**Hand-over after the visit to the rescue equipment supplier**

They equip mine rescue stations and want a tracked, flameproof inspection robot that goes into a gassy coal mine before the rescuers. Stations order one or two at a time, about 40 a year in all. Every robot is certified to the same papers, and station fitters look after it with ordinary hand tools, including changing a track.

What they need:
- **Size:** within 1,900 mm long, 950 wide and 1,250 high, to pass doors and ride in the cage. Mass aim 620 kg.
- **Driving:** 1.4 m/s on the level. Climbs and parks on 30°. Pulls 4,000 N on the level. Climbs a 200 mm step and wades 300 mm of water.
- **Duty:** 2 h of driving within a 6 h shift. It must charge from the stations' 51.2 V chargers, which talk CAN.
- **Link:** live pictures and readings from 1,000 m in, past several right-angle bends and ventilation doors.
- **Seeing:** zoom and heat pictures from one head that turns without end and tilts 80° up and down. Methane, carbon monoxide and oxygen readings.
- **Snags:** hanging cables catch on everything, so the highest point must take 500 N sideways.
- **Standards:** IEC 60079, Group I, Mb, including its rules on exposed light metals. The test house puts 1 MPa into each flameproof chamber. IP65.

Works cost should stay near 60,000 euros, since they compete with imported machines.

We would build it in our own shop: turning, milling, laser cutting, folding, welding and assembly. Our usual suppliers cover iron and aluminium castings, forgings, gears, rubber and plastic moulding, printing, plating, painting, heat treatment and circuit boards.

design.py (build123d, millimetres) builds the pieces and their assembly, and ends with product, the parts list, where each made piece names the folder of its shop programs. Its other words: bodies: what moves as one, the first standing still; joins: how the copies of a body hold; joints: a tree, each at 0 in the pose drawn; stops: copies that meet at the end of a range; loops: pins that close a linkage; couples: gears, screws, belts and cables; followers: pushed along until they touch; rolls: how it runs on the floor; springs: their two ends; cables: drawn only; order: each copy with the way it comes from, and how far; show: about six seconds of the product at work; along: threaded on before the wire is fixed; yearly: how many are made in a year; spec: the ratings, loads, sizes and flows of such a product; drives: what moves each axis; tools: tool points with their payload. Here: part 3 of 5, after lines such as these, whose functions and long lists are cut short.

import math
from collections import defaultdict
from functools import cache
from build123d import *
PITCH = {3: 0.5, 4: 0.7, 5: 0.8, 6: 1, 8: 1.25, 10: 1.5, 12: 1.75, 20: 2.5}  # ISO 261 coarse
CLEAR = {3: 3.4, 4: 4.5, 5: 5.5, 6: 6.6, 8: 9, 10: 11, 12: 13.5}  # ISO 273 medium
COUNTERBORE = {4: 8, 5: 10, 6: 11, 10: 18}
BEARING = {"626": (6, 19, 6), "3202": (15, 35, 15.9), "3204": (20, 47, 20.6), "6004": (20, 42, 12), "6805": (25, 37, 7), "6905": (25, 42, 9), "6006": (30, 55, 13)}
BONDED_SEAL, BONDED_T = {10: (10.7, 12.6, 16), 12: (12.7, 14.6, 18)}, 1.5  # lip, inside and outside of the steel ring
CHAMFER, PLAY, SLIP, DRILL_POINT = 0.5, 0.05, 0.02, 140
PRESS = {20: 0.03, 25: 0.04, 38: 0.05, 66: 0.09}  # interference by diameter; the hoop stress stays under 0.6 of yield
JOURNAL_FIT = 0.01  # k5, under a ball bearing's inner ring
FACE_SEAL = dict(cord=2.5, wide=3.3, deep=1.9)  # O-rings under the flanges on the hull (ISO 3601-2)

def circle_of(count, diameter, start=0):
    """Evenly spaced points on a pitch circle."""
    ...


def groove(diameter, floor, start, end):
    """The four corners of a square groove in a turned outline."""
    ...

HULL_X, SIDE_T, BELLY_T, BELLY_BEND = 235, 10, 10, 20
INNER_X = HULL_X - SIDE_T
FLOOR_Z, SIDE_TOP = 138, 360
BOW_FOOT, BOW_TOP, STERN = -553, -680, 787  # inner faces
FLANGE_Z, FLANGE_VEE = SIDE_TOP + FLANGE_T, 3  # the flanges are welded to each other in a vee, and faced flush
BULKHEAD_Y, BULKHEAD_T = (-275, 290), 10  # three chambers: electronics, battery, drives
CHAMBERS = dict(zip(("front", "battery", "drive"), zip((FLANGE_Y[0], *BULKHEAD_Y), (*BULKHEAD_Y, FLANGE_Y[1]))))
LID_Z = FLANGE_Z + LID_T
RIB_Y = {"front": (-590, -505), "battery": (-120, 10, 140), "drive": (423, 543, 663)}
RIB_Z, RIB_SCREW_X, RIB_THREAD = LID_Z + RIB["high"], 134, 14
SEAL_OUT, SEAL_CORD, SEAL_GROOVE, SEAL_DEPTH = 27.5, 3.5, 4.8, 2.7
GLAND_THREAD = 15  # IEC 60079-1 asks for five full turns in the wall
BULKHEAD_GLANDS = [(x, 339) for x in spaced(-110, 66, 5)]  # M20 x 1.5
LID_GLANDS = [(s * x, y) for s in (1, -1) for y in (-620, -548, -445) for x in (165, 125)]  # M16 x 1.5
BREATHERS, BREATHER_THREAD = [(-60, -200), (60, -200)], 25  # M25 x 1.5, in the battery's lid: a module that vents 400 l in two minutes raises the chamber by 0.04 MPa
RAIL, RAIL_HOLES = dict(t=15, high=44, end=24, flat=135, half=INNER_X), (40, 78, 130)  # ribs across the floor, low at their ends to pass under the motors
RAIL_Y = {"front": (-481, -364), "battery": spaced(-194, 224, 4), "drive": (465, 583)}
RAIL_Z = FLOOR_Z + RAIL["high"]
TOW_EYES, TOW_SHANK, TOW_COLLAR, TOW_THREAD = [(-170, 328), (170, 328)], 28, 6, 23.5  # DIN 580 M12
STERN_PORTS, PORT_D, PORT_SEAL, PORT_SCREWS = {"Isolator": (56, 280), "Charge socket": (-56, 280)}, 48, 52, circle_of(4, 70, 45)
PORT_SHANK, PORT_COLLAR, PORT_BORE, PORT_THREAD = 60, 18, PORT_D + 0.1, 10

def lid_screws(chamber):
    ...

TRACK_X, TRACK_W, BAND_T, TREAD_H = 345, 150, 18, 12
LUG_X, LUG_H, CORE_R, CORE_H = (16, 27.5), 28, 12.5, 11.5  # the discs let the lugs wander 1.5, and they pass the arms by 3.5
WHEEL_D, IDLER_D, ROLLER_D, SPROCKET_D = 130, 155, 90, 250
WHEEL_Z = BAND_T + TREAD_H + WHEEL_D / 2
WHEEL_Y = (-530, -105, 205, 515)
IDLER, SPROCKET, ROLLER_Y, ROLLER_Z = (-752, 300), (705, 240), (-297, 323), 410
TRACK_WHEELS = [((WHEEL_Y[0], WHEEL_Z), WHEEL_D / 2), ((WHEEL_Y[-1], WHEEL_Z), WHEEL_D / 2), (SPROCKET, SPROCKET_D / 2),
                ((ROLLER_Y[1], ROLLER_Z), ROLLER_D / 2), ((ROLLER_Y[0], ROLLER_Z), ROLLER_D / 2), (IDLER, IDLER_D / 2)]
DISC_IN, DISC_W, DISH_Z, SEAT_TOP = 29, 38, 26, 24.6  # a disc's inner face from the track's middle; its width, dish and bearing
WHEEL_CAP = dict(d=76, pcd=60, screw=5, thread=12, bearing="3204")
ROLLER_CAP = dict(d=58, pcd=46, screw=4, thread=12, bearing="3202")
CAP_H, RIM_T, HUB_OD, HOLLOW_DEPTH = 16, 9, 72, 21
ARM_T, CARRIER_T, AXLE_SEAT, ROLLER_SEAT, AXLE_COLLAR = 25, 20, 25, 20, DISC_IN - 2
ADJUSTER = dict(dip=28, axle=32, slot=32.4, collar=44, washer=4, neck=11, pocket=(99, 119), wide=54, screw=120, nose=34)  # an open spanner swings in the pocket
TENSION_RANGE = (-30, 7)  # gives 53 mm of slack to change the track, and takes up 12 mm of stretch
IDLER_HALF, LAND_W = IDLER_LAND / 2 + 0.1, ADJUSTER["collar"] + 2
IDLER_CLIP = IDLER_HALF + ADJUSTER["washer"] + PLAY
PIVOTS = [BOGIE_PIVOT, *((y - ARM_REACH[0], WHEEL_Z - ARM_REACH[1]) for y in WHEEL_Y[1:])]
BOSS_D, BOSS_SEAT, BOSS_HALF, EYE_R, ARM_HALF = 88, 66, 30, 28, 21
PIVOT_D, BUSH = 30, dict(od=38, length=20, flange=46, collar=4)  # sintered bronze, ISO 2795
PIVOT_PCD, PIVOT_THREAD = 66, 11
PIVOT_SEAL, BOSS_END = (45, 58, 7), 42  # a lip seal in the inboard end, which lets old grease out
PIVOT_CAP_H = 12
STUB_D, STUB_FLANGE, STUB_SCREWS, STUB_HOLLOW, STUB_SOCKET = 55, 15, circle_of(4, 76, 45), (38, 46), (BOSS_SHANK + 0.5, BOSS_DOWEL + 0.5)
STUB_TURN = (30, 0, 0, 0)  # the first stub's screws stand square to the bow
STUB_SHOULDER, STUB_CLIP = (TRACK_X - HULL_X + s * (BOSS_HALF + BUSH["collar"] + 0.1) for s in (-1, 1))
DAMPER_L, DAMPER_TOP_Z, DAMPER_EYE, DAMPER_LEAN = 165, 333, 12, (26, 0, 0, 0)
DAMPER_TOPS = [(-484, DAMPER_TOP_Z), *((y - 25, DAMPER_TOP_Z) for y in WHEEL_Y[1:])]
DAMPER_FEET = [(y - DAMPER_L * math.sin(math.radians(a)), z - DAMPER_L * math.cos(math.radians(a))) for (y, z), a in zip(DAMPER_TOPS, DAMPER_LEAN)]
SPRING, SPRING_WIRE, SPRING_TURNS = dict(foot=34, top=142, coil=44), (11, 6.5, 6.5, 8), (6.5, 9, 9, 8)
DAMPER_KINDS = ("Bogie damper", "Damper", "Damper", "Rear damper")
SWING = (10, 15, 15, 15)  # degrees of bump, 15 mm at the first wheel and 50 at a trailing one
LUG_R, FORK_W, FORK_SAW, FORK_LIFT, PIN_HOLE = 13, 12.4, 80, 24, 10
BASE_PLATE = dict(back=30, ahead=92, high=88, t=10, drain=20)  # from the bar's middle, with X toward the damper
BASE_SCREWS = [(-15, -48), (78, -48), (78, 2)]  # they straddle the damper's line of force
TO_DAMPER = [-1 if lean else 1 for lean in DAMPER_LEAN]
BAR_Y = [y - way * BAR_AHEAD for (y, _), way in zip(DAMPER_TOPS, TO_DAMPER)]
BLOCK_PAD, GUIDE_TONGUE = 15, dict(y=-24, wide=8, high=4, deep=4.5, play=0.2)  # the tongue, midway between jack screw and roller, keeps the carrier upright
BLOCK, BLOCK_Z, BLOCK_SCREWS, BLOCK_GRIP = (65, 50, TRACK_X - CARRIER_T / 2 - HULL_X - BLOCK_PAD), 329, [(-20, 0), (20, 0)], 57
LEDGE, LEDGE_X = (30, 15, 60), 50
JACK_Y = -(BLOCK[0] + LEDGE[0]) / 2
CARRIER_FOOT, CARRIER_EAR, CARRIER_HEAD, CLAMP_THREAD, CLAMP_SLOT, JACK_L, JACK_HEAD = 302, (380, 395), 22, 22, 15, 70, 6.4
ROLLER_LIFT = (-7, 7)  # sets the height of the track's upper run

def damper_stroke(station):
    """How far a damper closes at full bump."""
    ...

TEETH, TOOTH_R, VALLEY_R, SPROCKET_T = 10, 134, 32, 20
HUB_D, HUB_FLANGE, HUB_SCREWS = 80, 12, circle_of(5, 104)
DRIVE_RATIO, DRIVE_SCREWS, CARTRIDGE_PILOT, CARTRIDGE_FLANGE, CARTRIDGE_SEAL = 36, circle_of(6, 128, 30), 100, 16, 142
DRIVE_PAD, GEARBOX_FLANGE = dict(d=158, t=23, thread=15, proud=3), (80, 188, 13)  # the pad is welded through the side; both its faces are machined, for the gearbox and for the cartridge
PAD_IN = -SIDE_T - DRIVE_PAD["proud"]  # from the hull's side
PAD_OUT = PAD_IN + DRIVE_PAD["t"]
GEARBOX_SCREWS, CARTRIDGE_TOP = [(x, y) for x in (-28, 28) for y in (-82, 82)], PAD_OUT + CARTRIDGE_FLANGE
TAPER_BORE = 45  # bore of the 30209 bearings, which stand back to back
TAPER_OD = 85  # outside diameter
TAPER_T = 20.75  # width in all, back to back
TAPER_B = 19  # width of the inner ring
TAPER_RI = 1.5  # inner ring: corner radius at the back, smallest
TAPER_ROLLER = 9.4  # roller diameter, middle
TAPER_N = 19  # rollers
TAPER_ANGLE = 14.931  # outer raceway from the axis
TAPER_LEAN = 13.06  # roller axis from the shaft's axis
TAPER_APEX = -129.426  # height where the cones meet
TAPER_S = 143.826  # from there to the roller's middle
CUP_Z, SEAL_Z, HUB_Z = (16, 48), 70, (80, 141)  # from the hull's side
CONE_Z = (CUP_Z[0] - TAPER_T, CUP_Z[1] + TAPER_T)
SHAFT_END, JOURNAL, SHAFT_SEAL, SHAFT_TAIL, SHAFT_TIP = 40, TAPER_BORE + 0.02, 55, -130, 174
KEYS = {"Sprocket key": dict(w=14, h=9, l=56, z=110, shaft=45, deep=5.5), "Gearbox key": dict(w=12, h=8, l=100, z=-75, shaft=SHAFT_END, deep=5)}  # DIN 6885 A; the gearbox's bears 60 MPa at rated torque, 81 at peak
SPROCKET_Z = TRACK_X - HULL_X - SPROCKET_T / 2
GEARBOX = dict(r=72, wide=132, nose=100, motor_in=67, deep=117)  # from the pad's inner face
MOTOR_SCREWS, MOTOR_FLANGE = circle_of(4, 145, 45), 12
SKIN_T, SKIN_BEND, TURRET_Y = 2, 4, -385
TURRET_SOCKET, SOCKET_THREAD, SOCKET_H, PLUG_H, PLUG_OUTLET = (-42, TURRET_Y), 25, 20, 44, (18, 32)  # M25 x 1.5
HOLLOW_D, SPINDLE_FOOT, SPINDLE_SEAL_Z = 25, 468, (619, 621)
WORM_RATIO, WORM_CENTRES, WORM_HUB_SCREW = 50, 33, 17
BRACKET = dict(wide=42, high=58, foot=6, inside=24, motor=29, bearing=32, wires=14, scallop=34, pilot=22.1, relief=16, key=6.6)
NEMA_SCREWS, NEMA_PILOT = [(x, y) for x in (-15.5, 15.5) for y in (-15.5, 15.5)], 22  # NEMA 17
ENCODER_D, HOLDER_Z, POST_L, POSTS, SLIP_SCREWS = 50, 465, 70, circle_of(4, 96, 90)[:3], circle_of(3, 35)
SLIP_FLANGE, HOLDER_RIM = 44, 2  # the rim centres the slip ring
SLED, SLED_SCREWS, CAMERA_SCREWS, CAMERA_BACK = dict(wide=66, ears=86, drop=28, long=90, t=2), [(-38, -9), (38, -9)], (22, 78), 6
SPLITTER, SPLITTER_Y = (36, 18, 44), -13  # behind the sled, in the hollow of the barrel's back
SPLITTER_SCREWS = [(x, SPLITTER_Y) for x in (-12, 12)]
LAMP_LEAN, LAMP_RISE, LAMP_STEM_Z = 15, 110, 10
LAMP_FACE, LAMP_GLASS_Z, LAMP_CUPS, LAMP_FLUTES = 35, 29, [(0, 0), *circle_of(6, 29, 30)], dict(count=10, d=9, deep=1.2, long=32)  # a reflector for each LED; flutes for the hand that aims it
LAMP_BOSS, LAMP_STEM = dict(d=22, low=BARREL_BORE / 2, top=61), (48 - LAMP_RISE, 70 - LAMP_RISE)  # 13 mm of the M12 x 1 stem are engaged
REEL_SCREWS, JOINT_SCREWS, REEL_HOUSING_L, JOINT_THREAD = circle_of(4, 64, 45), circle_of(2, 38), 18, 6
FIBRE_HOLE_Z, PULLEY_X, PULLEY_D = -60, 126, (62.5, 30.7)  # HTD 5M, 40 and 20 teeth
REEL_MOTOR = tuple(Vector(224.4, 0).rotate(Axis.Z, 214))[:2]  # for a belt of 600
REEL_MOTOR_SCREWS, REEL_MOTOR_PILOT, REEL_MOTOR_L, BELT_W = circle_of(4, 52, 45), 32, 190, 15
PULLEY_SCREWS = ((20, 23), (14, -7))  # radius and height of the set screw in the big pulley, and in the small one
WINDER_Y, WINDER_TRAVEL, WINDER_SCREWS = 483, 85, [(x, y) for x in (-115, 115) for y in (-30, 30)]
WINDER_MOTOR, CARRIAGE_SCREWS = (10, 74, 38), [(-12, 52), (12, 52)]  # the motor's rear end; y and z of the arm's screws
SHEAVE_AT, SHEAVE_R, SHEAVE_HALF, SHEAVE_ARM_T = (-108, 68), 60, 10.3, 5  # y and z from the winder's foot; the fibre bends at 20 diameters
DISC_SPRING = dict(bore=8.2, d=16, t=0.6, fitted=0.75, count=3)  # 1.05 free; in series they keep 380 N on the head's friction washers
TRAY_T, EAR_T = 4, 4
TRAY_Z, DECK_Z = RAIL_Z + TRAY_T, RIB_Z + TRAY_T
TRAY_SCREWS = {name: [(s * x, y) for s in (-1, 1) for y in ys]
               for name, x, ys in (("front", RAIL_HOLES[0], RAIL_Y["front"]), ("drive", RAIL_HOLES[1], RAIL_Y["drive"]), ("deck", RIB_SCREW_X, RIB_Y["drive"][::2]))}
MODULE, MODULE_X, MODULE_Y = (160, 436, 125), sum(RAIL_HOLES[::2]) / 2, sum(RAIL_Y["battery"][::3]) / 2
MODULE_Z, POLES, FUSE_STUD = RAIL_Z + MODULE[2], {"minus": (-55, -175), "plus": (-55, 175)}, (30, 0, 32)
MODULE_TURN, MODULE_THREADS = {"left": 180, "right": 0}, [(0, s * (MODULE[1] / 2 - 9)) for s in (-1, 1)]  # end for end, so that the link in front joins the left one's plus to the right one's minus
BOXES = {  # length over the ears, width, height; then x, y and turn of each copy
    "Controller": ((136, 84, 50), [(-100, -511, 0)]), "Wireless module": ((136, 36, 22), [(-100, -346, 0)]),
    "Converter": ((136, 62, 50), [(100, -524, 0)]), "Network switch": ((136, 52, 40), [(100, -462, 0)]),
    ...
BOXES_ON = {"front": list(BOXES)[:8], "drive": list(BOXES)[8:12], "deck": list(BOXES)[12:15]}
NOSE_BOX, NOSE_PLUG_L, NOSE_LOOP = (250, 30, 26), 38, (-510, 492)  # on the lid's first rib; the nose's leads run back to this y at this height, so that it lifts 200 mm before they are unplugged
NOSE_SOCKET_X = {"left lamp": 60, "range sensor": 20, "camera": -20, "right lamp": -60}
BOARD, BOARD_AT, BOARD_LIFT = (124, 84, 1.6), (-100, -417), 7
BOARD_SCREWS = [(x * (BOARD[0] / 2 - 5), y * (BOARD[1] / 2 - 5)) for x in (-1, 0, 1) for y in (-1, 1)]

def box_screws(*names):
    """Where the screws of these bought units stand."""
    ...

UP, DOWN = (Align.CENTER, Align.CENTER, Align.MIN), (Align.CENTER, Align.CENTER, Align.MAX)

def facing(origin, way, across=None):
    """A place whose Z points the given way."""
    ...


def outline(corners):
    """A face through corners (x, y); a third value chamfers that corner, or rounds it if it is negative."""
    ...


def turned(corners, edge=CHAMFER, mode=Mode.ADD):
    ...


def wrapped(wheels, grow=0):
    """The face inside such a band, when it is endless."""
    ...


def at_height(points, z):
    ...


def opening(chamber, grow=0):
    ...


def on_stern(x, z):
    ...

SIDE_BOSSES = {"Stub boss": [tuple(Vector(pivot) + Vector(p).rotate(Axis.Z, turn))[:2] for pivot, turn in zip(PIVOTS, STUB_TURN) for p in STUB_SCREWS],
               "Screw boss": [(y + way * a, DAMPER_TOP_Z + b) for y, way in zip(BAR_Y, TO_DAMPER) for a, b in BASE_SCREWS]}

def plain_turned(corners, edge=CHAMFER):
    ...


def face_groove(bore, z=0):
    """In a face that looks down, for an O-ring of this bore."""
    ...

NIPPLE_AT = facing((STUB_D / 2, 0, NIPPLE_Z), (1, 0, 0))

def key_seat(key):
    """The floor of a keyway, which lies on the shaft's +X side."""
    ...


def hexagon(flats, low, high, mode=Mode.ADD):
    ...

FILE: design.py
def make_taper_inner_ring():
    half = math.radians(TAPER_ANGLE - TAPER_LEAN)  # the roller's own taper
    slope = math.tan(math.radians(TAPER_LEAN) - half)
    long = 0.68 * TAPER_B
    low, high = TAPER_T - 0.87 * TAPER_B, TAPER_T - 0.19 * TAPER_B  # the raceway lies between two ribs
    r_low, r_high = (low - TAPER_APEX) * slope + 0.05, (high - TAPER_APEX) * slope + 0.05
    cage = (TAPER_BORE + TAPER_OD) / 4 + 0.2 * TAPER_ROLLER
    flare = 0.41 * TAPER_B * math.tan(math.radians(TAPER_LEAN))
    with BuildPart() as ring:
        with Locations((0, 0, (low + high) / 2)):
            Cone(cage - flare, cage + flare, 0.82 * TAPER_B)
            Cone(cage - flare - 0.12 * TAPER_ROLLER, cage + flare - 0.12 * TAPER_ROLLER, 0.82 * TAPER_B, mode=Mode.SUBTRACT)
        with Locations(*[Rot(0, 0, 360 * k / TAPER_N) * Pos(0, 0, TAPER_APEX) * Rot(0, TAPER_LEAN, 0) * Pos(0, 0, TAPER_S) for k in range(TAPER_N)]):
            Cone((TAPER_S - long / 2) * math.tan(half), (TAPER_S + long / 2) * math.tan(half), long)
        with BuildSketch(Plane.XZ):
            Polygon((TAPER_BORE / 2, TAPER_T - TAPER_B), (r_low + 0.12 * TAPER_ROLLER, TAPER_T - TAPER_B), (r_low + 0.12 * TAPER_ROLLER, low), (r_low, low), (r_high, high),
                    (r_high + 0.35 * TAPER_ROLLER, high), (r_high + 0.35 * TAPER_ROLLER, TAPER_T), (TAPER_BORE / 2, TAPER_T), align=None)
        revolve(axis=Axis.Z)
        fillet(ring.edges().filter_by(GeomType.CIRCLE).group_by(Axis.Z)[-1].sort_by(SortBy.RADIUS)[0], TAPER_RI)
    return ring.part


def make_lock_nut():
    with BuildPart() as nut:  # DIN 981 KM9
        turned([(45, 0, 0), (65, 0, 2), (65, 10), (45, 10, 0)])
        with PolarLocations(32.5, 4):
            Box(5, 6, 30, mode=Mode.SUBTRACT)
    return nut.part


def make_pivot_bush():
    tight, end = BUSH["od"] + PRESS[BUSH["od"]], BUSH["collar"] - BUSH["length"]
    return plain_turned([(PIVOT_D, end), (tight, end), (tight, 0), (BUSH["flange"], 0), (BUSH["flange"], BUSH["collar"]), (PIVOT_D, BUSH["collar"])])


def make_cable_bush():
    tight, high = BRACKET["wires"] + 0.4, BRACKET["foot"]
    return plain_turned([(11.5, 0), (tight, 0), (tight, high), (18, high), (18, high + 1.5), (11.5, high + 1.5)])


def make_key(name):
    with BuildPart() as key:
        with BuildSketch():
            SlotOverall(KEYS[name]["l"], KEYS[name]["w"])
        extrude(amount=KEYS[name]["h"])
    return key.part


def make_o_ring(bore, cord):
    with BuildPart() as seal:
        Torus((bore + cord) / 2, cord / 2)
    return seal.part


def make_lid_seal(chamber):
    with BuildPart() as seal:  # at its free size; the lid squeezes it by 23%
        extrude(opening(chamber, SEAL_OUT - SEAL_GROOVE / 2 + SEAL_CORD) - opening(chamber, SEAL_OUT - SEAL_GROOVE / 2), SEAL_CORD)
        fillet(seal.edges().filter_by(lambda e: abs(e.tangent_at().Z) < 0.5), SEAL_CORD * 0.45)
    return seal.part


def make_gland(size, cable):
    with BuildPart() as gland:
        turned([(0, -GLAND_THREAD), (size, -GLAND_THREAD), (size, 0), (size + 1, 0, 0), (size + 1, 24, 3), (0, 24)])
        hexagon(size + 4, 0, 6)
        hexagon(size + 4, 10, 19)
        Hole(cable / 2)
    return gland.part


def make_stopping_plug():
    with BuildPart() as plug:
        Cylinder(20 / 2, GLAND_THREAD, align=DOWN)
        hexagon(24, 0, 6)
    return plug.part


def make_breather():
    """Gas leaves by a sintered flame arrester and a membrane in its bore, and by the holes under its cap."""
    with BuildPart() as breather:
        turned([(0, -GLAND_THREAD), (BREATHER_THREAD, -GLAND_THREAD), (BREATHER_THREAD, 0), (29, 0, 0), (29, 26, 2), (0, 26)])
        hexagon(30, 0, 8)
        with Locations(facing((0, 0, -GLAND_THREAD), (0, 0, -1))):
            Hole(18 / 2, GLAND_THREAD + 22)
        with Locations(*[facing((x, y, 16), (x, y, 0)) for x, y in circle_of(6, 30)]):
            Hole(6 / 2, 10)
    return breather.part


def make_turret_socket():
    with BuildPart() as socket:
        turned([(0, -GLAND_THREAD), (SOCKET_THREAD, -GLAND_THREAD), (SOCKET_THREAD, 0, 0), (22, 0), (22, SOCKET_H), (0, SOCKET_H)])
        hexagon(30, 0, 6)
    return socket.part


def make_turret_plug():
    with BuildPart() as plug:
        turned([(22, 6), (30, 6), (30, 22), (24, 22), (24, PLUG_H, 2), (0, PLUG_H), (0, SOCKET_H), (22, SOCKET_H)])
        with Locations(facing((0, 0, PLUG_OUTLET[1]), (0, -1, 0))):
            Cylinder(9, PLUG_OUTLET[0], align=UP)
    return plug.part


def make_grease_nipple():
    with BuildPart() as nipple:
        turned([(0, -5.5), (6, -5.5), (6, 0, 0), (4, 3), (4, 6), (6.5, 7.5, 0), (6.5, 9, 0), (4, 10.5, 0), (0, 10.5)])
        hexagon(7, 0, 3)
    return nipple.part


def make_disc_spring():
    s = DISC_SPRING
    return plain_turned([(s["bore"], s["fitted"] - s["t"]), (s["d"], 0), (s["d"], s["t"]), (s["bore"], s["fitted"])], 0)


def make_tow_eye():
    with BuildPart() as eye:
        turned([(0, -20.5), (12, -20.5), (12, 0), (30, 0, 0), (26, 10, 0), (0, 10)])
        with Locations((0, 0, 26)):
            Torus(21, 6, rotation=(90, 0, 0))
    return eye.part


def make_track():
    """Rubber on steel cords; a steel core at each pitch carries two guide lugs and takes the sprocket's pull."""
    path = wrapped(TRACK_WHEELS, BAND_T / 2).outer_wire()
    links = round(path.length / (math.pi * (SPROCKET_D + BAND_T) / TEETH))
    start = path.param_at_point((SPROCKET[0] + (SPROCKET_D + BAND_T) / 2, SPROCKET[1]))

    def links_of(corners, phase):
        """A face at each pitch, given along the band and inward from its inner face."""
        spots = [(path.position_at(u), path.tangent_at(u)) for u in ((start + (k + phase) / links) % 1 for k in range(links))]
        return [Plane(p, along, (0, 0, 1)) * Pos(0, BAND_T / 2) * outline(corners) for p, along in spots]

    inside, back, crown = (wrapped(TRACK_WHEELS, grow) for grow in (-0.2, BAND_T, BAND_T + TREAD_H))  # the wheels press into the rubber
    block = [(-13, -BAND_T - TREAD_H), (13, -BAND_T - TREAD_H), (29, -BAND_T + 8), (-29, -BAND_T + 8)]
    lug = [(-19, -5), (19, -5), (6, LUG_H), (-6, LUG_H)]
    with BuildPart() as track:
        extrude(back - inside, TRACK_W / 2, both=True)
        extrude(links_of([(-22, -11), (22, -11), (22, 6), (-22, 6)], 0.5), LUG_X[0] - 0.5, both=True, mode=Mode.SUBTRACT)
        extrude(links_of([(-CORE_R, -4), (CORE_R, -4), (CORE_R, 5), (5, CORE_H), (-5, CORE_H), (-CORE_R, 5)], 0), LUG_X[0] + 1, both=True)
        for corners, phase, (near, far) in ((lug, 0, LUG_X), (block, 0, (42, TRACK_W / 2)), (block, 0.5, (3, 44))):
            faces = [face & crown for face in links_of(corners, phase)]
            extrude([Pos(0, 0, z) * f for face in faces for f in face.faces() for z in (near, -far)], far - near, dir=(0, 0, 1))
    return track.part


def damper_eye(z, way):
    with Locations((0, 0, z)):
        Cylinder(11, DAMPER_EYE, rotation=(0, 90, 0))
        Box(DAMPER_EYE, 12, 20, align=UP if way > 0 else DOWN)
        Cylinder(PIN_HOLE / 2, DAMPER_EYE, rotation=(0, 90, 0), mode=Mode.SUBTRACT)


def make_damper_body(station):
    stop = 84 - damper_stroke(station)
    with BuildPart() as body:
        turned([(0, 16), (26, 16, 2), (26, SPRING["foot"] - 4), (52, SPRING["foot"] - 4), (52, SPRING["foot"]), (30, SPRING["foot"]), (30, 100, 2), (10.1, 100, 0), (10.1, 94, 0), (22, 94), (22, stop), (0, stop)])
        damper_eye(0, 1)
    return body.part


def make_damper_rod():
    with BuildPart() as rod:
        turned([(0, 84), (21.9, 84), (21.9, 94), (10, 94), (10, SPRING["top"]), (52, SPRING["top"]), (52, SPRING["top"] + 4, 1.5), (0, SPRING["top"] + 4)])
        damper_eye(DAMPER_L, -1)
    return rod.part


def make_damper_spring(station):
    long = SPRING["top"] - SPRING["foot"]
    with BuildPart() as spring:
        coil = Edge.make_helix(long / SPRING_TURNS[station], long, SPRING["coil"] / 2, (0, 0, SPRING["foot"]))
        add(Solid.sweep(Face(Wire.make_circle(SPRING_WIRE[station] / 2, Plane(coil @ 0, z_dir=coil % 0))), coil, is_frenet=True))
        with Locations((0, 0, SPRING["foot"])):
            Box(60, 60, long, align=UP, mode=Mode.INTERSECT)  # ground ends
    return spring.part


MOTOR_AT = facing((-GEARBOX["nose"], 0, -GEARBOX["motor_in"]), (1, 0, 0), (0, 1, 0))  # in the gearbox


def make_gearbox_case():
    r, wide, nose, deep = (GEARBOX[size] for size in ("r", "wide", "nose", "deep"))
    with BuildPart() as case:
        extrude(outline([(-nose, -r), (r, -r, 0.1 - r), (r, r, 0.1 - r), (-nose, r)]), -wide)
        Box(*GEARBOX_FLANGE, align=DOWN)
        turned([(0, -deep), (55.1, -deep), (55.1, -105), (124, -105), (124, -30), (55.1, -30), (55.1, -8), (CARTRIDGE_PILOT, -8), (CARTRIDGE_PILOT, 0), (0, 0)], 0, Mode.SUBTRACT)
        with Locations(*GEARBOX_SCREWS):
            Hole(CLEAR[10] / 2)
        with Locations(MOTOR_AT * Rot(180, 0, 0)):
            Hole(110 / 2, 4)
            Hole(34.1 / 2, 50)
            with Locations(*MOTOR_SCREWS):
                Hole(8 / 2, 16)
        with Locations(MOTOR_AT * Pos(0, 0, 20)):
            Cylinder(44.2 / 2, 10.1, mode=Mode.SUBTRACT)  # the input's bearing
    return case.part


def make_gearbox_output():
    key, deep = KEYS["Gearbox key"], GEARBOX["deep"]
    with BuildPart() as output:
        turned([(SHAFT_END, -deep), (55, -deep), (55, -104.9), (120, -104.9), (120, -85), (55, -85), (55, -44), (80, -44), (80, -30.1), (55, -30.1), (55, -8), (SHAFT_END, -8)])
        with Locations((0, 0, -8)):
            Box(SHAFT_END / 2 + 3.3, key["w"], deep, align=(Align.MIN, Align.CENTER, Align.MAX), mode=Mode.SUBTRACT)
    return output.part


def make_gearbox_input():
    with BuildPart() as pinion:
        turned([(22 + SLIP, 5), (34, 5), (34, 15), (44, 15), (44, 25), (34, 25), (34, 56), (0, 56), (0, 45), (22 + SLIP, 45)])
        with Locations((0, 0, 5)):
            Box(13.8, 6, 40, align=(Align.MIN, Align.CENTER, Align.MIN), mode=Mode.SUBTRACT)
    return pinion.part


def make_motor_stator():
    with BuildPart() as stator:  # 130 mm servo flange
        extrude(outline([(x, y, -10) for x, y in ((-65, -65), (65, -65), (65, 65), (-65, 65))]), -MOTOR_FLANGE)
        turned([(0, -150), (120, -150, 2), (120, -MOTOR_FLANGE, 0), (109.95, -MOTOR_FLANGE), (109.95, 3.5), (0, 3.5)])
        with Locations((0, 0, -90)):
            Box(72, 44, 50, align=(Align.MIN, Align.CENTER, Align.CENTER))  # terminal box
        turned([(0, -150), (25.1, -150), (25.1, -132), (66, -132), (66, -24), (25.1, -24), (25.1, 4), (0, 4)], 0, Mode.SUBTRACT)
        with Locations(*MOTOR_SCREWS):
            Hole(CLEAR[8] / 2)
    return stator.part


def make_motor_rotor():
    with BuildPart() as rotor:
        turned([(0, -220), (10, -220), (10, -196), (20, -196), (20, -160), (96, -160), (96, -151), (25, -151), (25, -131), (64, -131), (64, -25), (25, -25), (25, 4), (22, 4), (22, 44), (0, 44)])
        with Locations((0, 0, 8)):
            Box(13.5, 6, 32, align=(Align.MIN, Align.CENTER, Align.MIN))  # key
    return rotor.part


def make_motor_brake():
    return plain_turned([(22, -198), (128, -198, 3), (128, -168), (118, -168), (118, -150), (100, -150), (100, -160.2), (22, -160.2)])


def make_motor_encoder():
    return plain_turned([(0, -223), (60, -223, 2), (60, -198), (10.1, -198), (10.1, -221), (0, -221)])


def make_battery_module():
    wide, long, high = MODULE
    with BuildPart() as module:
        with GridLocations(0, long - 18, 1, 2):
            Box(wide, 18, high, align=UP)  # end plates
        Box(wide - 4, long - 20, 114, align=UP)
        with GridLocations(0, 50, 1, 8):
            Box(wide, 48.5, 118, align=UP)  # cells
        with Locations(*[((-1) ** k * 55, 50 * k - 150, 118) for k in range(7)]):
            Box(22, 72, 5, align=UP)  # busbars
        with at_height(POLES.values(), high):
            Cylinder(9, 7, align=DOWN)
            Hole(6 / 2, 10)
        with Locations((0, 0, 114)):
            Box(16, 140, 48, align=UP)  # carrying handle
            Box(16, 116, 38, align=UP, mode=Mode.SUBTRACT)
        with Locations((0, 0, high)), GridLocations(RAIL_HOLES[2] - RAIL_HOLES[0], long - 18, 2, 2):
            CounterBoreHole(CLEAR[6] / 2, COUNTERBORE[6] / 2, 15)
        with at_height(MODULE_THREADS, high):
            Hole(4 / 2, 10)
    return module.part


def make_main_fuse():
    """Its bar is screwed to the battery's pole."""
    x, _, z = FUSE_STUD
    with BuildPart() as fuse:
        extrude(wrapped([((0, 0), 9), ((x, 0), 12)]), EAR_T)
        Hole(CLEAR[6] / 2)
        with Locations((x, 0, EAR_T)):
            Box(22, 22, 18, align=UP)
            Cylinder(8, z + 5, align=UP)
    return fuse.part


def make_box(name):
    """An electronic unit in a ribbed case with two ears and a keyed socket at each end of its top."""
    long, wide, high = BOXES[name][0]
    with BuildPart() as box:
        Box(long, min(wide, 24), EAR_T, align=UP)
        Box(long - 28, wide, high, align=UP)
        with Locations((0, 0, high)):
            with GridLocations(0, 6, 1, int(wide / 6) - 1):
                Box(long - 64, 3, 3, align=DOWN, mode=Mode.SUBTRACT)
            with GridLocations(long - 44, 0, 2, 1):
                Box(12, wide - 8, 6, align=UP)
        with GridLocations(long - 14, 0, 2, 1):
            Hole(CLEAR[4] / 2)
    return box.part


NOSE_SOCKETS = [facing((x, NOSE_BOX[1] / 2, NOSE_BOX[2] / 2), (0, 1, 0)) for x in NOSE_SOCKET_X.values()]


def make_nose_plug_box():
    """Lies along a rib of the lid, with its sockets toward +Y."""
    long, wide, high = NOSE_BOX
    with BuildPart() as box:
        Box(2 * RIB_SCREW_X + 14, 24, EAR_T, align=UP)
        Box(long, wide, high, align=UP)
        with Locations(*NOSE_SOCKETS):
            Cylinder(12 / 2, 10, align=UP)  # M12 x 1
        with GridLocations(2 * RIB_SCREW_X, 0, 2, 1):
            Hole(CLEAR[6] / 2)
    return box.part


def make_nose_plug():
    return plain_turned([(12, 2), (15, 2), (15, 14), (13, 14), (13, 30, 0), (8, NOSE_PLUG_L, 0), (0, NOSE_PLUG_L), (0, 10), (12, 10)])


def make_stern_port(handle):
    with BuildPart() as port:
        extrude(outline([(x, y, -6) for x, y in circle_of(4, 92, 45)]), 4)
        turned([(0, -34), (PORT_D, -34), (PORT_D, 0), (52, 0), (52, 18, 2), (0, 18)])
        face_groove(PORT_SEAL)
        with Locations((0, 0, 18)):
            Box(50, 14, 20, align=UP) if handle else Cylinder(22, 16, align=UP)
        with Locations(*PORT_SCREWS):
            Hole(CLEAR[5] / 2)
    return port.part


def make_stem_fitting(diameter, high, lens=0, reflector=0):
    """A sealed round fitting on an M20 x 1.5 stem."""
    floor = [(lens - 3, high - 4), (8, high - 4 - reflector), (0, high - 4 - reflector)] if reflector else [(0, high - 4)]
    mouth = [(lens, high), (lens, high - 4), *floor] if lens else [(0, high)]
    return plain_turned([(0, -16), (20, -16), (20, 0), (diameter - 4, 0), (diameter - 4, 0.55 * high), (diameter, 0.55 * high), (diameter, high, 1.5), *mouth])


def make_range_sensor():
    with BuildPart() as sensor:
        Box(52, 34, 3, align=UP)
        Cylinder(10, 16, align=DOWN)
        with Locations((-10, 0, 3), (10, 0, 3)):
            Hole(8.5, 2)
    return sensor.part


def make_stop_button():
    return plain_turned([(0, -47), (21, -47), (21, -13), (22, -13), (22, 0), (29.5, 0), (29.5, 11), (20, 11), (20, 20), (40, 20), (40, 39, -10), (0, 39)])


def make_stepper_case():
    with BuildPart() as case:
        extrude(outline([(x, y, 4.5) for x, y in ((-21, -21), (21, -21), (21, 21), (-21, 21))]), -38)
        Cylinder(NEMA_PILOT / 2, 2, align=UP)
        turned([(0, -32), (5.05, -32), (5.05, -26), (22, -26), (22, -8), (5.05, -8), (5.05, 2), (0, 2)], 0, Mode.SUBTRACT)
        with Locations(*NEMA_SCREWS):
            Hole(3 / 2, 4.5)
    return case.part


def flatted_shaft(corners, flat, start):
    with BuildPart() as shaft:
        turned(corners, 0.2)
        with Locations((0, flat, start)):
            Box(10, 3, 30, align=(Align.CENTER, Align.MIN, Align.MIN), mode=Mode.SUBTRACT)
    return shaft.part


def make_stepper_rotor():
    return flatted_shaft([(0, -31.9), (5, -31.9), (5, -25.9), (21.6, -25.9), (21.6, -8.1), (5, -8.1), (5, 24), (0, 24)], 2, 9)


def make_worm():
    with BuildPart() as worm:  # drawn at its pitch diameter
        turned([(5, 7), (14, 7), (14, 17), (16, 17), (16, 41), (9, 41), (9, 53), (6 + JOURNAL_FIT / 2, 53), (6 + JOURNAL_FIT / 2, 59), (0, 59), (0, 25), (5, 25)], 0.3)
        with Locations(facing((0, 7, 12), (0, 1, 0))):
            Hole(3 / 2, 7)
    return worm.part


def make_worm_wheel():
    with BuildPart() as wheel:  # drawn at its pitch diameter
        turned([(HOLLOW_D, -26), (40, -26), (40, -6), (49.6, -6), (49.6, 6), (40, 6), (40, 26), (HOLLOW_D, 26)])
        with Locations(*[facing((0, 19, s * WORM_HUB_SCREW), (0, 1, 0)) for s in (-1, 1)]):
            CounterBoreHole(5.1 / 2, 5, 0.01, 19)
    return wheel.part


def make_slip_ring_stator():
    with BuildPart() as stator:
        turned([(0, -40), (22, -40), (22, -3), (SLIP_FLANGE, -3), (SLIP_FLANGE, 0), (14.1, 0), (14.1, -30), (0, -30)])
        with Locations(*SLIP_SCREWS):
            Hole(CLEAR[3] / 2)
    return stator.part


def make_camera(long, lens):
    with BuildPart() as camera:
        with Locations((0, 0, CAMERA_BACK)):
            Box(50, 2 * SLED["drop"], long, align=UP)
            Cylinder(lens / 2, 122, align=UP)
        with Locations(*[facing((0, -SLED["drop"], z), (0, -1, 0)) for z in CAMERA_SCREWS]):
            Hole(3 / 2, 8)
    return camera.part


def make_poe_splitter():
    with BuildPart() as splitter:
        with Locations((0, SPLITTER_Y)):
            Box(*SPLITTER, align=DOWN)
        with Locations(*SPLITTER_SCREWS):
            Hole(3 / 2, 8)
    return splitter.part


def make_lamp_head():
    flute = LAMP_FLUTES
    with BuildPart() as lamp:
        turned([(0, -6), (72, -6, 1), (72, LAMP_FACE, 1.5), (46, LAMP_FACE, 2), (46, LAMP_GLASS_Z), (0, LAMP_GLASS_Z)])
        with at_height(circle_of(6, 59), LAMP_FACE):
            Hole(2.5, 2)
        with at_height(LAMP_CUPS, LAMP_GLASS_Z):
            Cone(2, 6.5, 7, align=DOWN, mode=Mode.SUBTRACT)
        with at_height(circle_of(flute["count"], 72 + flute["d"] - 2 * flute["deep"]), LAMP_FACE - 4):
            Cylinder(flute["d"] / 2, flute["long"], align=DOWN, mode=Mode.SUBTRACT)
        with Locations(facing((0, LAMP_STEM[1], LAMP_STEM_Z), (0, 1, 0))):
            Cylinder(10, 10, align=UP)
            Cylinder(6, LAMP_STEM[1] - LAMP_STEM[0], align=DOWN)
            Cylinder(3, LAMP_STEM[1] - LAMP_STEM[0], align=DOWN, mode=Mode.SUBTRACT)
    return lamp.part


def make_lamp_sink():
    return plain_turned([(0, -62), (26, -62, 2), (26, -50), (68, -50, 2), *(c for z in (-44, -36, -28, -20) for c in groove(68, 54, z, z + 4)), (68, -6), (0, -6)])


def make_reel_motor_case():
    with BuildPart() as case:
        turned([(0, -REEL_MOTOR_L - 24), (20, -REEL_MOTOR_L - 24, 3), (20, -REEL_MOTOR_L), (84, -REEL_MOTOR_L, 3), (84, -55, 2), (64, -55), (64, 0),
                (REEL_MOTOR_PILOT, 0), (REEL_MOTOR_PILOT, 3), (12.05, 3), (12.05, -20), (0, -20)])
        with Locations(*REEL_MOTOR_SCREWS):
            Hole(5 / 2, 12)
    return case.part


def make_reel_motor_shaft():
    return flatted_shaft([(0, -19.9), (12, -19.9), (12, 40), (0, 40)], 5, 12)


def on_pulley(big):
    """Where the set screw enters the hub."""
    return facing((0, *PULLEY_SCREWS[not big]), (0, 1, 0))


def make_pulley(big):
    """Its belt lies 1 mm above its origin; the hub of the big one lies outboard."""
    d, hub, top = PULLEY_D[not big], PULLEY_SCREWS[not big][0], BELT_W + 3.5
    rims = [(d + 6, -1.5), (d + 6, -0.5), (d, -0.5), (d, top - 1), (d + 6, top - 1), (d + 6, top)]
    with BuildPart() as pulley:
        turned([(20, -1.5), *rims, (2 * hub, top), (2 * hub, top + 9), (20, top + 9)] if big else [(12, -13), (2 * hub, -13), (2 * hub, -1.5), *rims, (12, top)], 0.2)
        with Locations(on_pulley(big)):
            Hole(6 / 2, hub)
    return pulley.part


def make_reel_belt():
    wheels = [((0, 0), PULLEY_D[0] / 2), (REEL_MOTOR, PULLEY_D[1] / 2)]
    with BuildPart() as belt:
        extrude(Pos(0, 0, 1) * (wrapped(wheels, 1.8) - wrapped(wheels)), BELT_W, dir=(0, 0, 1))
    return belt.part


def make_rotary_joint_case():
    with BuildPart() as case:
        turned([(10.05, 0), (46, 0), (46, 3), (17, 3), (17, 24), (0, 24), (0, 15), (10.05, 15)])
        with Locations(*JOINT_SCREWS):
            Hole(CLEAR[3] / 2)
    return case.part


def make_winder_rail():
    with BuildPart() as rail:
        Box(250, 72, EAR_T, align=UP)
        with GridLocations(2 * WINDER_TRAVEL + 55, 0, 2, 1):
            Box(15, 44, 44, align=UP)
        with Locations((0, -13, 22), (0, 13, 22)):
            Cylinder(4, 220, rotation=(0, 90, 0))  # guide rod and lead screw
        with Locations(facing(WINDER_MOTOR, (1, 0, 0))):
            Cylinder(35, 110, align=UP)  # flameproof stepper
            Cylinder(10, 24, align=DOWN)  # its gland
        extrude(Plane.YZ.offset(WINDER_MOTOR[0] + 110) * wrapped([((13, 22), 12), (WINDER_MOTOR[1:], 37)]), 16, dir=(1, 0, 0))  # belt case
        with Locations(*WINDER_SCREWS):
            Hole(CLEAR[4] / 2)
    return rail.part


def make_winder_carriage():
    with BuildPart() as carriage:
        with Locations((0, 0, 8)):
            Box(40, 44, 32, align=UP)
        with Locations((0, -13, 22), (0, 13, 22)):
            Cylinder(4.03, 40, rotation=(0, 90, 0), mode=Mode.SUBTRACT)
        with Locations((SHEAVE_HALF - 6, 0, 40)):
            Box(12, 44, 24, align=UP)
        with Locations(*[facing((SHEAVE_HALF, y, z), (1, 0, 0)) for y, z in CARRIAGE_SCREWS]):
            Hole(5 / 2, 12)
    return carriage.part


# ================================================================ where each copy stands, and the order in which it is fitted
places, bodies = defaultdict(list), defaultdict(list, hull=[])
order, joins, joints, stops, loops, springs, couples, followers, drives = ([] for _ in range(9))
HERE, FLIP, X_AXIS, ABOVE = Location(), Rot(180, 0, 0), [1, 0, 0], [0, 0, 1]
SIDES, track_wheels = {"left": 1, "right": -1}, {}


def sideways(side, x, y=0, z=0):
    """A place at x from the middle whose Z points outboard on that side."""
    return facing((side * x, y, z), (side, 0, 0), (0, 1, 0))


def point(at, *local):
    return [round(v, 3) for v in (at * Pos(*local) if local else at).position]


def way_of(at, sign=1):
    return [round(sign * v, 5) for v in Plane(at).z_dir]


def place(piece, at, body="hull"):
    places[piece].append(at)
    bodies[body].append(f"{piece}-{len(places[piece])}")
    return bodies[body][-1]


def put(steps, copies, way, travel=40, **more):
    steps.append({"put": list(copies), **({"from": way, "travel": travel} if way else {}), **more})
    return copies


def fit(steps, piece, at, body="hull", travel=40, way=1, to=None, by="press"):
    """One copy, brought in along its own Z or the given way, and joined to others."""
    copy = put(steps, [place(piece, at, body)], way if isinstance(way, list) else way_of(at, way), travel)[0]
    joins.extend([copy, other, by] for other in ([to] if isinstance(to, str) else to or ()))
    return copy


def fit_all(steps, piece, ats, body="hull", travel=40):
    return put(steps, [place(piece, at, body) for at in ats], way_of(ats[0]), travel)


def screw(steps, size, length, at, points, z, body="hull"):
    """Socket screws whose heads bear at height z of a place."""
    return fit_all(steps, f"Screw M{size}x{length}", [at * Pos(x, y, z) for x, y in points], body, length + 5)


def mount(steps, name, inner, way, travel=60, **more):
    """Brings in what was built on the bench."""
    steps.append({"group": name, "steps": inner})
    put(steps, ["@" + name], way, travel, **more)


def hinge(name, on, at, axis=X_AXIS, **more):
    joints.append({"name": name, "type": "hinge", "on": on, "moves": name, "at": at, "axis": axis, **more})


def bearing(steps, size, at, inner, outer, seat, way=1, travel=40):
    """Both rings in one step; the outer one is pressed into its seat."""
    rings = put(steps, [place(f"Bearing {size} inner", at, inner), place(f"Bearing {size} outer", at, outer)], way_of(at, way), travel)
    joins.append([rings[1], seat, "press"])
    return rings[0]


def circlip(steps, size, at, body, shaft):
    return fit(steps, f"Circlip {size}", at, body, to=shaft, by="snap")


def fit_box(steps, name, z):
    copies = [fit(steps, name, Pos(x, y, z) * Rot(0, 0, turn), travel=260) for x, y, turn in BOXES[name][1]]
    screw(steps, 4, 8, HERE, box_screws(name), z + EAR_T)
    return copies


def fit_wheel(steps, name, piece, at, carrier, axle):
    """A disc with its bearing, circlip and cap, on the end of an axle toward which at points."""
    cap, kind = (ROLLER_CAP, "Roller cap") if piece == "Return roller" else (WHEEL_CAP, "Wheel cap")
    bore, _, wide = BEARING[cap["bearing"]]
    at, bench = at * Pos(0, 0, DISC_IN), []
    disc = fit(bench, piece, at, name)
    joins.append([bearing(bench, cap["bearing"], at * Pos(0, 0, SEAT_TOP - wide), carrier, name, disc), axle, "press"])
    mount(steps, name, bench, way_of(at))
    circlip(steps, bore, at * Pos(0, 0, SEAT_TOP), carrier, axle)
    fit(steps, kind, at * Pos(0, 0, DISH_Z), name)
    screw(steps, cap["screw"], 20, at, circle_of(4, cap["pcd"]), DISH_Z + CAP_H - cap["screw"] - 0.5, name)
    hinge(name, carrier, point(at))
    track_wheels[name] = disc


def fit_face_seal(steps, piece, at):
    fit(steps, piece, at * Pos(0, 0, FACE_SEAL["deep"] - FACE_SEAL["cord"] / 2), travel=130, way=-1)


def stretch_on(steps, piece, at, body="hull"):
    put(steps, [place(piece, at, body)], None, in_place="opened")  # an O-ring is not opened, but stretched over its spigot


def fit_bonded_seal(steps, size, at, body="hull"):
    put(steps, [place(f"Bonded seal M{size} {part}", at, body) for part in ("ring", "lip")], way_of(at), 20)


def on_edge(y, z):
    """A place for a plate that stands across the hull."""
    return facing((0, y, z), (0, -1, 0), X_AXIS)


# Every screw and nut without a nylon insert is set in thread locker. No screw hole opens into a flameproof chamber from outside

# ---- the stern and the sides are welded on the bench, and their ports and drive pads machined while they lie flat
# Then the hull is welded all round by MAG in a fixture, its flanges are machined, and it is tested at 1 MPa and painted but for the joint faces, which are greased
# At that pressure floor and lids stay elastic, and a lid's joint opens by 0.3 mm at most (0.5 allowed)
belly = fit(order, "Belly", HERE)
rails = [fit(order, "Floor rail", on_edge(y, FLOOR_Z), travel=260, way=ABOVE, to=belly, by="weld") for ys in RAIL_Y.values() for y in ys]
bulkheads = [on_edge(y + BULKHEAD_T / 2, 0) for y in BULKHEAD_Y]
walls = [belly, *(fit(order, "Bulkhead", at, travel=260, way=ABOVE, to=belly, by="weld") for at in bulkheads)]
bench = []
stern_plate = fit(bench, "Stern plate", on_edge(STERN + BELLY_T, 0))
for piece, spots in (("Tow boss", TOW_EYES), ("Port boss", STERN_PORTS.values())):
    for spot in spots:
        fit(bench, piece, on_stern(*spot), to=stern_plate, by="weld")
mount(order, "stern", bench, ABOVE)
joins.append([stern_plate, belly, "weld"])
for hand, side in SIDES.items():
    bench = []
    plate = fit(bench, "Hull side", sideways(1, INNER_X if side > 0 else -HULL_X))
    for piece, spots in (SIDE_BOSSES | {"Block pad": [(y, BLOCK_Z) for y in ROLLER_Y], "Drive pad": [SPROCKET]}).items():
        inserts = put(bench, [place(piece, sideways(side, HULL_X + PAD_IN * (piece == "Drive pad"), *spot)) for spot in spots], [-side if piece in SIDE_BOSSES else side, 0, 0])
        joins.extend([insert, plate, "weld"] for insert in inserts)
    mount(order, f"{hand} side", bench, [side, 0, 0])
    joins.extend([plate, other, "weld"] for other in [*walls[:3], stern_plate, *rails])
    walls.append(plate)
flanges = []
for chamber, ends in zip(CHAMBERS, (walls[:2], walls[1:3], [walls[2], stern_plate])):
    flanges.append(fit(order, f"{chamber.capitalize()} flange", Pos(0, 0, SIDE_TOP), to=ends + walls[3:] + flanges[-1:], by="weld"))
fit_all(order, "Tow eye", [on_stern(*eye) * Pos(0, 0, TOW_COLLAR) for eye in TOW_EYES])
for k, at in enumerate(bulkheads):
    put(order, [place("Gland M20" if k or j else "Stopping plug", at * Pos(*spot) * FLIP) for j, spot in enumerate(BULKHEAD_GLANDS)], None, path=[[0, 70, 0], [0, 0, 100]])


# ---- track drives
def fit_drive(hand, side):
    turning, rotor, outward = f"{hand} sprocket", f"{hand} motor", [side, 0, 0]
    at, box = sideways(side, HULL_X, *SPROCKET), sideways(side, HULL_X + PAD_IN, *SPROCKET)
    motor, bench = box * MOTOR_AT * Rot(0, 0, 90 - 90 * side), []
    _, output, pinion = put(bench, [place("Gearbox case", box), place("Gearbox output", box, turning), place("Gearbox input", motor, rotor)], outward)
    stator, shaft, *_ = put(bench, [place("Motor stator", motor), place("Motor rotor", motor, rotor), place("Motor brake", motor), place("Motor encoder", motor)], way_of(motor, -1), 70)
    screw(bench, 8, 25, motor * FLIP, MOTOR_SCREWS, MOTOR_FLANGE)
    mount(order, f"{hand} gear motor", bench, None, path=[[-side * 20, 0, 12], [-side * 28, 0, 5], [0, -37, 0], [0, 0, 260]])
    put(order, [place("Screw M10x25", box * FLIP * Pos(x, y, GEARBOX_FLANGE[2])) for x, y in GEARBOX_SCREWS], None, path=[[-side * 170, 0, 0], [0, 0, 260]])

    bench, spindle = [], []
    cartridge = fit(bench, "Cartridge", at)
    fit_face_seal(bench, "Cartridge O-ring", at * Pos(0, 0, PAD_OUT))
    inboard, outboard = at * Pos(0, 0, CUP_Z[0]) * FLIP, at * Pos(0, 0, CUP_Z[1])
    for seat in (inboard, outboard):
        fit(bench, "Taper bearing cup", seat, travel=60, to=cartridge)
    axle = fit(spindle, "Drive shaft", at, turning)
    fit(spindle, "Taper bearing cone", outboard, turning, 215, -1, axle)
    mount(bench, f"{hand} shaft", spindle, outward, 225)
    fit(bench, "Taper bearing cone", inboard, turning, 165, to=axle)
    fit(bench, "Shaft lock nut", at * Pos(0, 0, CONE_Z[0]) * FLIP, turning, 145)
    fit(bench, "Drive seal", at * Pos(0, 0, SEAL_Z), travel=120, to=cartridge)
    for name, key in KEYS.items():
        fit(bench, name, at * key_seat(key), turning, 20)
    mount(order, f"{hand} cartridge", bench, outward, 160)
    for x, y in DRIVE_SCREWS:
        fit_bonded_seal(order, 10, at * Pos(x, y, CARTRIDGE_TOP))
    screw(order, 10, 30, at, DRIVE_SCREWS, CARTRIDGE_TOP + BONDED_T)

    hinge(turning, "hull", point(at))
    hinge(rotor, "hull", point(motor), [0, 1, 0])
    couples.append({"follows": rotor, "drive": turning, "ratio": side * DRIVE_RATIO, "between": [pinion, output], "unit": True})
    drives.append({"joint": turning, "by": [stator, shaft], "rated": 319, "peak": 430, "speed": 690, "brake": True})  # 9.55 N m x 36 x 0.93; 1.6 m/s at 4140 rpm; a slope of 38 degrees takes 313 N m


def fit_sprocket(hand, side):
    at, body, bench = sideways(side, HULL_X, *SPROCKET), f"{hand} sprocket", []
    fit(bench, "Sprocket hub", at, body)
    sprocket = fit(bench, "Sprocket", at * Pos(0, 0, SPROCKET_Z), body, 60)
    screw(bench, 8, 30, at, HUB_SCREWS, SPROCKET_Z + SPROCKET_T, body)
    mount(order, body, bench, way_of(at), 110)
    fit(order, "End washer", at * Pos(0, 0, HUB_Z[1]), body)
    fit(order, "Lock nut M20", at * Pos(0, 0, HUB_Z[1] + 6), body)
    return sprocket

# ---- suspension
def fit_adjuster(steps, hand, side, plate):
    """The screw's head bears on the back of its pocket and pushes the idler into the track; the nut, tightened against the pocket's front, locks it."""
    slide, turning, back, bench = f"{hand} idler adjuster", f"{hand} tension screw", Vector(0, 1, 0).rotate(Axis.X, -ADJUSTER["dip"]), []
    at, (front, rear), lead = facing((side * TRACK_X, *IDLER), (side, 0, 0), back), ADJUSTER["pocket"], PITCH[10] / 360
    head = at * facing((rear - JACK_HEAD, 0, 0), (1, 0, 0))
    spindle = fit(bench, "Tension screw", head, turning)
    nut = fit(bench, "Nut M10", at * facing((front, 0, 0), (1, 0, 0)), turning, 130, -1)
    axle = fit(bench, "Idler axle", at, slide, way=way_of(head, -1))
    mount(steps, slide, bench, way_of(at), 90)
    fit(steps, "Idler washer", at * FLIP * Pos(0, 0, IDLER_HALF), slide, 60)
    circlip(steps, 25, at * FLIP * Pos(0, 0, IDLER_CLIP), slide, axle)

    joints.append({"name": slide, "type": "slide", "on": f"{hand} bogie", "moves": slide, "at": point(at), "axis": way_of(head, -1), "range": list(TENSION_RANGE)})
    hinge(turning, f"{hand} bogie", point(head), way_of(head), range=[end / lead for end in TENSION_RANGE], holds_by=[nut, plate])
    couples.append({"follows": slide, "drive": turning, "ratio": lead, "between": [axle, spindle]})
    stops.extend({"joint": slide, "at": end, "between": [axle, plate]} for end in TENSION_RANGE)
    return at, slide, axle


def fit_station(hand, side, k):
    """One sprung arm with its stub, wheels, damper and bracket."""
    arm, tag = f"{hand} {'arm ' + str(k + 1) if k else 'bogie'}", f"{hand} damper {k + 1}"
    wall, pivot, outward = sideways(side, HULL_X, *PIVOTS[k]), sideways(side, TRACK_X, *PIVOTS[k]), [side, 0, 0]
    seat = wall * Rot(0, 0, side * STUB_TURN[k])
    stub = fit(order, "Pivot stub", seat)
    screw(order, 10, 30, seat, STUB_SCREWS, STUB_FLANGE)
    fit(order, "Grease nipple", seat * NIPPLE_AT, travel=10)

    bench, base, thick, way = [], sideways(side, HULL_X, BAR_Y[k], DAMPER_TOP_Z), BASE_PLATE["t"], TO_DAMPER[k]
    plate = fit(bench, "Bracket plate", facing(point(base, 0, 0, thick / 2), (way, 0, 0), (0, way, 0)))
    bar = fit(bench, "Bracket bar", base * Pos(0, 0, thick), to=plate, by="weld")
    fit(bench, "Damper clevis", sideways(side, TRACK_X, BAR_Y[k], DAMPER_TOP_Z) * Rot(0, 0, 90 - 90 * way), to=bar, by="weld")
    mount(order, f"{tag} bracket", bench, outward, 160)
    screw(order, 10, 25, base, [(way * a, side * b) for a, b in BASE_SCREWS], thick)

    bench = []
    plate = fit(bench, "Trailing arm" if k else "Bogie plate", sideways(1, side * TRACK_X, *PIVOTS[k]), arm)
    boss = fit(bench, "Pivot boss", pivot, arm, 60, to=plate)
    for end in (pivot, pivot * FLIP):
        fit(bench, "Pivot bush", end * Pos(0, 0, BOSS_HALF), arm, to=boss)
    fit(bench, "Pivot seal", pivot * FLIP * Pos(0, 0, BOSS_END - PIVOT_SEAL[2]), arm, to=boss)
    at = sideways(side, TRACK_X, WHEEL_Y[k], WHEEL_Z)
    axles = {f"{hand} wheel {k + 1}": ("Road wheel", at, arm, fit(bench, "Wheel axle", at, arm, 90, to=plate))}
    if not k:
        axles[f"{hand} idler"] = ("Idler wheel", *fit_adjuster(bench, hand, side, plate))
    for name, (piece, at, carrier, axle) in axles.items():
        fit_wheel(bench, f"{name} inner", piece, at * FLIP, carrier, axle)
    mount(order, arm, bench, outward, 160)
    circlip(order, PIVOT_D, wall * Pos(0, 0, STUB_CLIP), "hull", stub)
    fit(order, "Pivot cap", pivot * Pos(0, 0, BOSS_HALF), arm)
    screw(order, 5, 16, pivot, circle_of(4, PIVOT_PCD), BOSS_HALF + PIVOT_CAP_H - 5.5, arm)

    foot, top = ([side * TRACK_X, *p] for p in (DAMPER_FEET[k], DAMPER_TOPS[k]))
    at = facing(foot, Vector(top) - Vector(foot), X_AXIS)
    kind = DAMPER_KINDS[k]
    tube, rod, coil = place(f"{kind} body", at, f"{tag} stroke"), place(f"{kind} rod", at, tag), place(f"{kind} spring", at, tag)
    put(order, [tube, rod, coil], None, turn={"at": top, "axis": X_AXIS, "angle": 20}, path=[[0, 0, -28], [side * 110, 0, 0]])
    for centre, body in ((DAMPER_FEET[k], arm), (DAMPER_TOPS[k], "hull")):
        pin = sideways(side, TRACK_X, *centre)
        fit(order, "Damper pin", pin * Pos(0, 0, ARM_T / 2), body, 45)
        fit(order, "Lock nut M8", pin * FLIP * Pos(0, 0, ARM_T / 2), body, 18)

    hinge(arm, "hull", point(pivot), range=[0, SWING[k]])
    hinge(tag, "hull", top, range=[-15, 15])
    joints.append({"name": f"{tag} stroke", "type": "slide", "on": tag, "moves": f"{tag} stroke", "at": foot, "axis": way_of(at), "range": [0, damper_stroke(k)]})
    loops.append({"between": [f"{tag} stroke", arm], "at": foot, "axis": X_AXIS})
    stops.extend({"joint": arm, "at": end, "between": [tube, rod]} for end in (0, SWING[k]))
    springs.append({"copy": coil, "from": [f"{tag} stroke", point(at, 0, 0, SPRING["foot"])], "to": [tag, point(at, 0, 0, SPRING["top"])]})
    for name, (piece, at, carrier, axle) in axles.items():
        fit_wheel(order, f"{name} outer", piece, at, carrier, axle)


def fit_return_roller(hand, side, k):
    """The jack screw sets the carrier's height; its nut locks it, and the screw through the slot then clamps the carrier."""
    name, lift, jack, lock = (f"{hand} {word} {k + 1}" for word in ("roller", "roller lift", "jack", "jack nut"))
    wall, at = sideways(side, HULL_X + BLOCK_PAD, ROLLER_Y[k], BLOCK_Z), sideways(side, TRACK_X, ROLLER_Y[k], ROLLER_Z)
    bench = []
    block = fit(bench, "Roller block", wall)
    ledge = fit(bench, "Jack ledge", wall * Pos(JACK_Y, 0, LEDGE_X), to=block, by="weld")
    mount(order, f"{name} block", bench, way_of(wall), 160)
    screw(order, 10, 70, wall, BLOCK_SCREWS, BLOCK_GRIP)
    bench, post = [], Pos(side * TRACK_X, ROLLER_Y[k] + JACK_Y)
    carrier = fit(bench, f"Roller carrier {hand}", sideways(1, side * TRACK_X, ROLLER_Y[k], ROLLER_Z), lift)
    axle = fit(bench, "Roller axle", at, lift, 90, to=carrier)
    spindle = fit(bench, "Jack screw", post * Pos(0, 0, BLOCK_Z + LEDGE[1] / 2 + JACK_HEAD) * FLIP, jack, 80)
    nut = fit(bench, "Nut M10", post * Pos(0, 0, CARRIER_EAR[1]), lock, 60)
    for end, turn in (("inner", FLIP), ("outer", HERE)):
        fit_wheel(bench, f"{name} {end}", "Return roller", at * turn, lift, axle)
    mount(order, name, bench, way_of(at), 160)
    washer = fit(order, "Washer M12", wall * Pos(0, 0, BLOCK[2] + CARRIER_T))
    clamp, = screw(order, 12, 40, wall, [(0, 0)], BLOCK[2] + CARRIER_T + 2.5)

    joints.append({"name": lift, "type": "slide", "on": "hull", "moves": lift, "at": point(at), "axis": ABOVE, "range": list(ROLLER_LIFT), "holds_by": [washer, carrier]})
    turns, on_post = [360 * end / PITCH[10] for end in ROLLER_LIFT], {"type": "screw", "at": point(post, 0, 0, CARRIER_EAR[0]), "pitch": PITCH[10]}
    joints.append({"name": jack, "on": lift, "moves": jack, **on_post, "axis": [0, 0, -1], "range": turns, "after": {lock: turns[1]}})
    joints.append({"name": lock, "on": jack, "moves": lock, **on_post, "axis": ABOVE, "range": [0, turns[1]]})
    followers.append({"joint": lift, "between": [spindle, ledge], "toward": -1})
    stops.extend({"joint": lift, "at": end, "between": [carrier, clamp]} for end in ROLLER_LIFT)
    stops.append({"joint": lock, "at": 0, "between": [nut, carrier]})


for hand, side in SIDES.items():
    fit_drive(hand, side)
    for k in range(4):
        fit_station(hand, side, k)
    for k in range(2):
        fit_return_roller(hand, side, k)
    sprocket = fit_sprocket(hand, side)
    track, = put(order, [place("Track", sideways(1, side * TRACK_X, 0, 0))], None, in_place="wound")  # an endless band, levered on from the side while the idler is run back
    couples.extend({"follows": name, "drive": f"{hand} sprocket", "between": [disc, sprocket], "belt": track} for name, disc in track_wheels.items() if name.startswith(hand))


# ---- battery, switchgear and electronics
def fit_tray(name, piece, z):
    fit(order, piece, Pos(0, 0, z), travel=260)
    screw(order, 6, 16, HERE, TRAY_SCREWS[name], z + TRAY_T)
    for box in BOXES_ON[name]:
        fit_box(order, box, z + TRAY_T)


for name, port in STERN_PORTS.items():
    bench, at = [], on_stern(*port) * Pos(0, 0, PORT_COLLAR)
    fit(bench, name, at)
    fit_face_seal(bench, "Port O-ring", at)
    mount(order, name.lower(), bench, way_of(at))
    screw(order, 5, 12, at, PORT_SCREWS, 4)
for hand, side in SIDES.items():
    at = Pos(side * MODULE_X, MODULE_Y, RAIL_Z) * Rot(0, 0, MODULE_TURN[hand])
    fit(order, "Battery module", at, travel=260)
    screw(order, 6, 120, HERE, [(side * x, y) for x in RAIL_HOLES[::2] for y in RAIL_Y["battery"][::3]], MODULE_Z - 15)
fit(order, "Main fuse", at * Pos(*POLES["plus"], MODULE[2]), travel=120)
screw(order, 6, 12, at, [POLES["plus"]], MODULE[2] + EAR_T)
fit_box(order, "Battery manager", MODULE_Z)
fit_tray("front", "Electronics tray", RAIL_Z)
fit_tray("drive", "Power tray", RAIL_Z)
board = Pos(*BOARD_AT, TRAY_Z + BOARD_LIFT)
fit_all(order, "Board spacer", [board * Pos(x, y, -BOARD_LIFT) for x, y in BOARD_SCREWS], travel=260)
fit(order, "Interface board", board, travel=260)
screw(order, 3, 12, board, BOARD_SCREWS, BOARD[2])

# ---- lids
for chamber in CHAMBERS:
    bench, at = [], Pos(0, 0, FLANGE_Z)
    lid = fit(bench, f"{chamber.capitalize()} lid", at)
    for y in RIB_Y[chamber]:
        fit(bench, "Lid rib", on_edge(y, LID_Z), way=ABOVE, to=lid, by="weld")
    if chamber == "front":
        pedestal = fit(bench, "Pedestal", Pos(0, TURRET_Y), to=lid, by="weld")
        for side in SIDES.values():
            fit(bench, "Lid gusset", on_edge(TURRET_Y, LID_Z) * Rot(0, 90 - 90 * side, 0), way=[side, 0, 0], to=[lid, pedestal], by="weld")
        fit_all(bench, "Gland M16", [Pos(x, y, LID_Z) * Rot(0, 0, 30) for x, y in LID_GLANDS])
        fit(bench, "Turret socket", Pos(*TURRET_SOCKET, LID_Z), travel=200)
    if chamber == "battery":
        fit_all(bench, "Breather", [Pos(x, y, LID_Z) for x, y in BREATHERS])
    fit(bench, f"{chamber.capitalize()} lid seal", at * Pos(0, 0, SEAL_DEPTH - SEAL_CORD + 0.4), way=-1)
    mount(order, f"{chamber} lid", bench, ABOVE, 160)
    screw(order, 8, 20, HERE, lid_screws(chamber), LID_Z)  # class 12.9: the worst carries 27 kN in the pressure test
fit_tray("deck", "Deck tray", RIB_Z)
nose_box = Pos(0, RIB_Y["front"][0], RIB_Z)
fit(order, "Nose plug box", nose_box)
screw(order, 6, 16, nose_box, [(s * RIB_SCREW_X, 0) for s in (1, -1)], EAR_T)
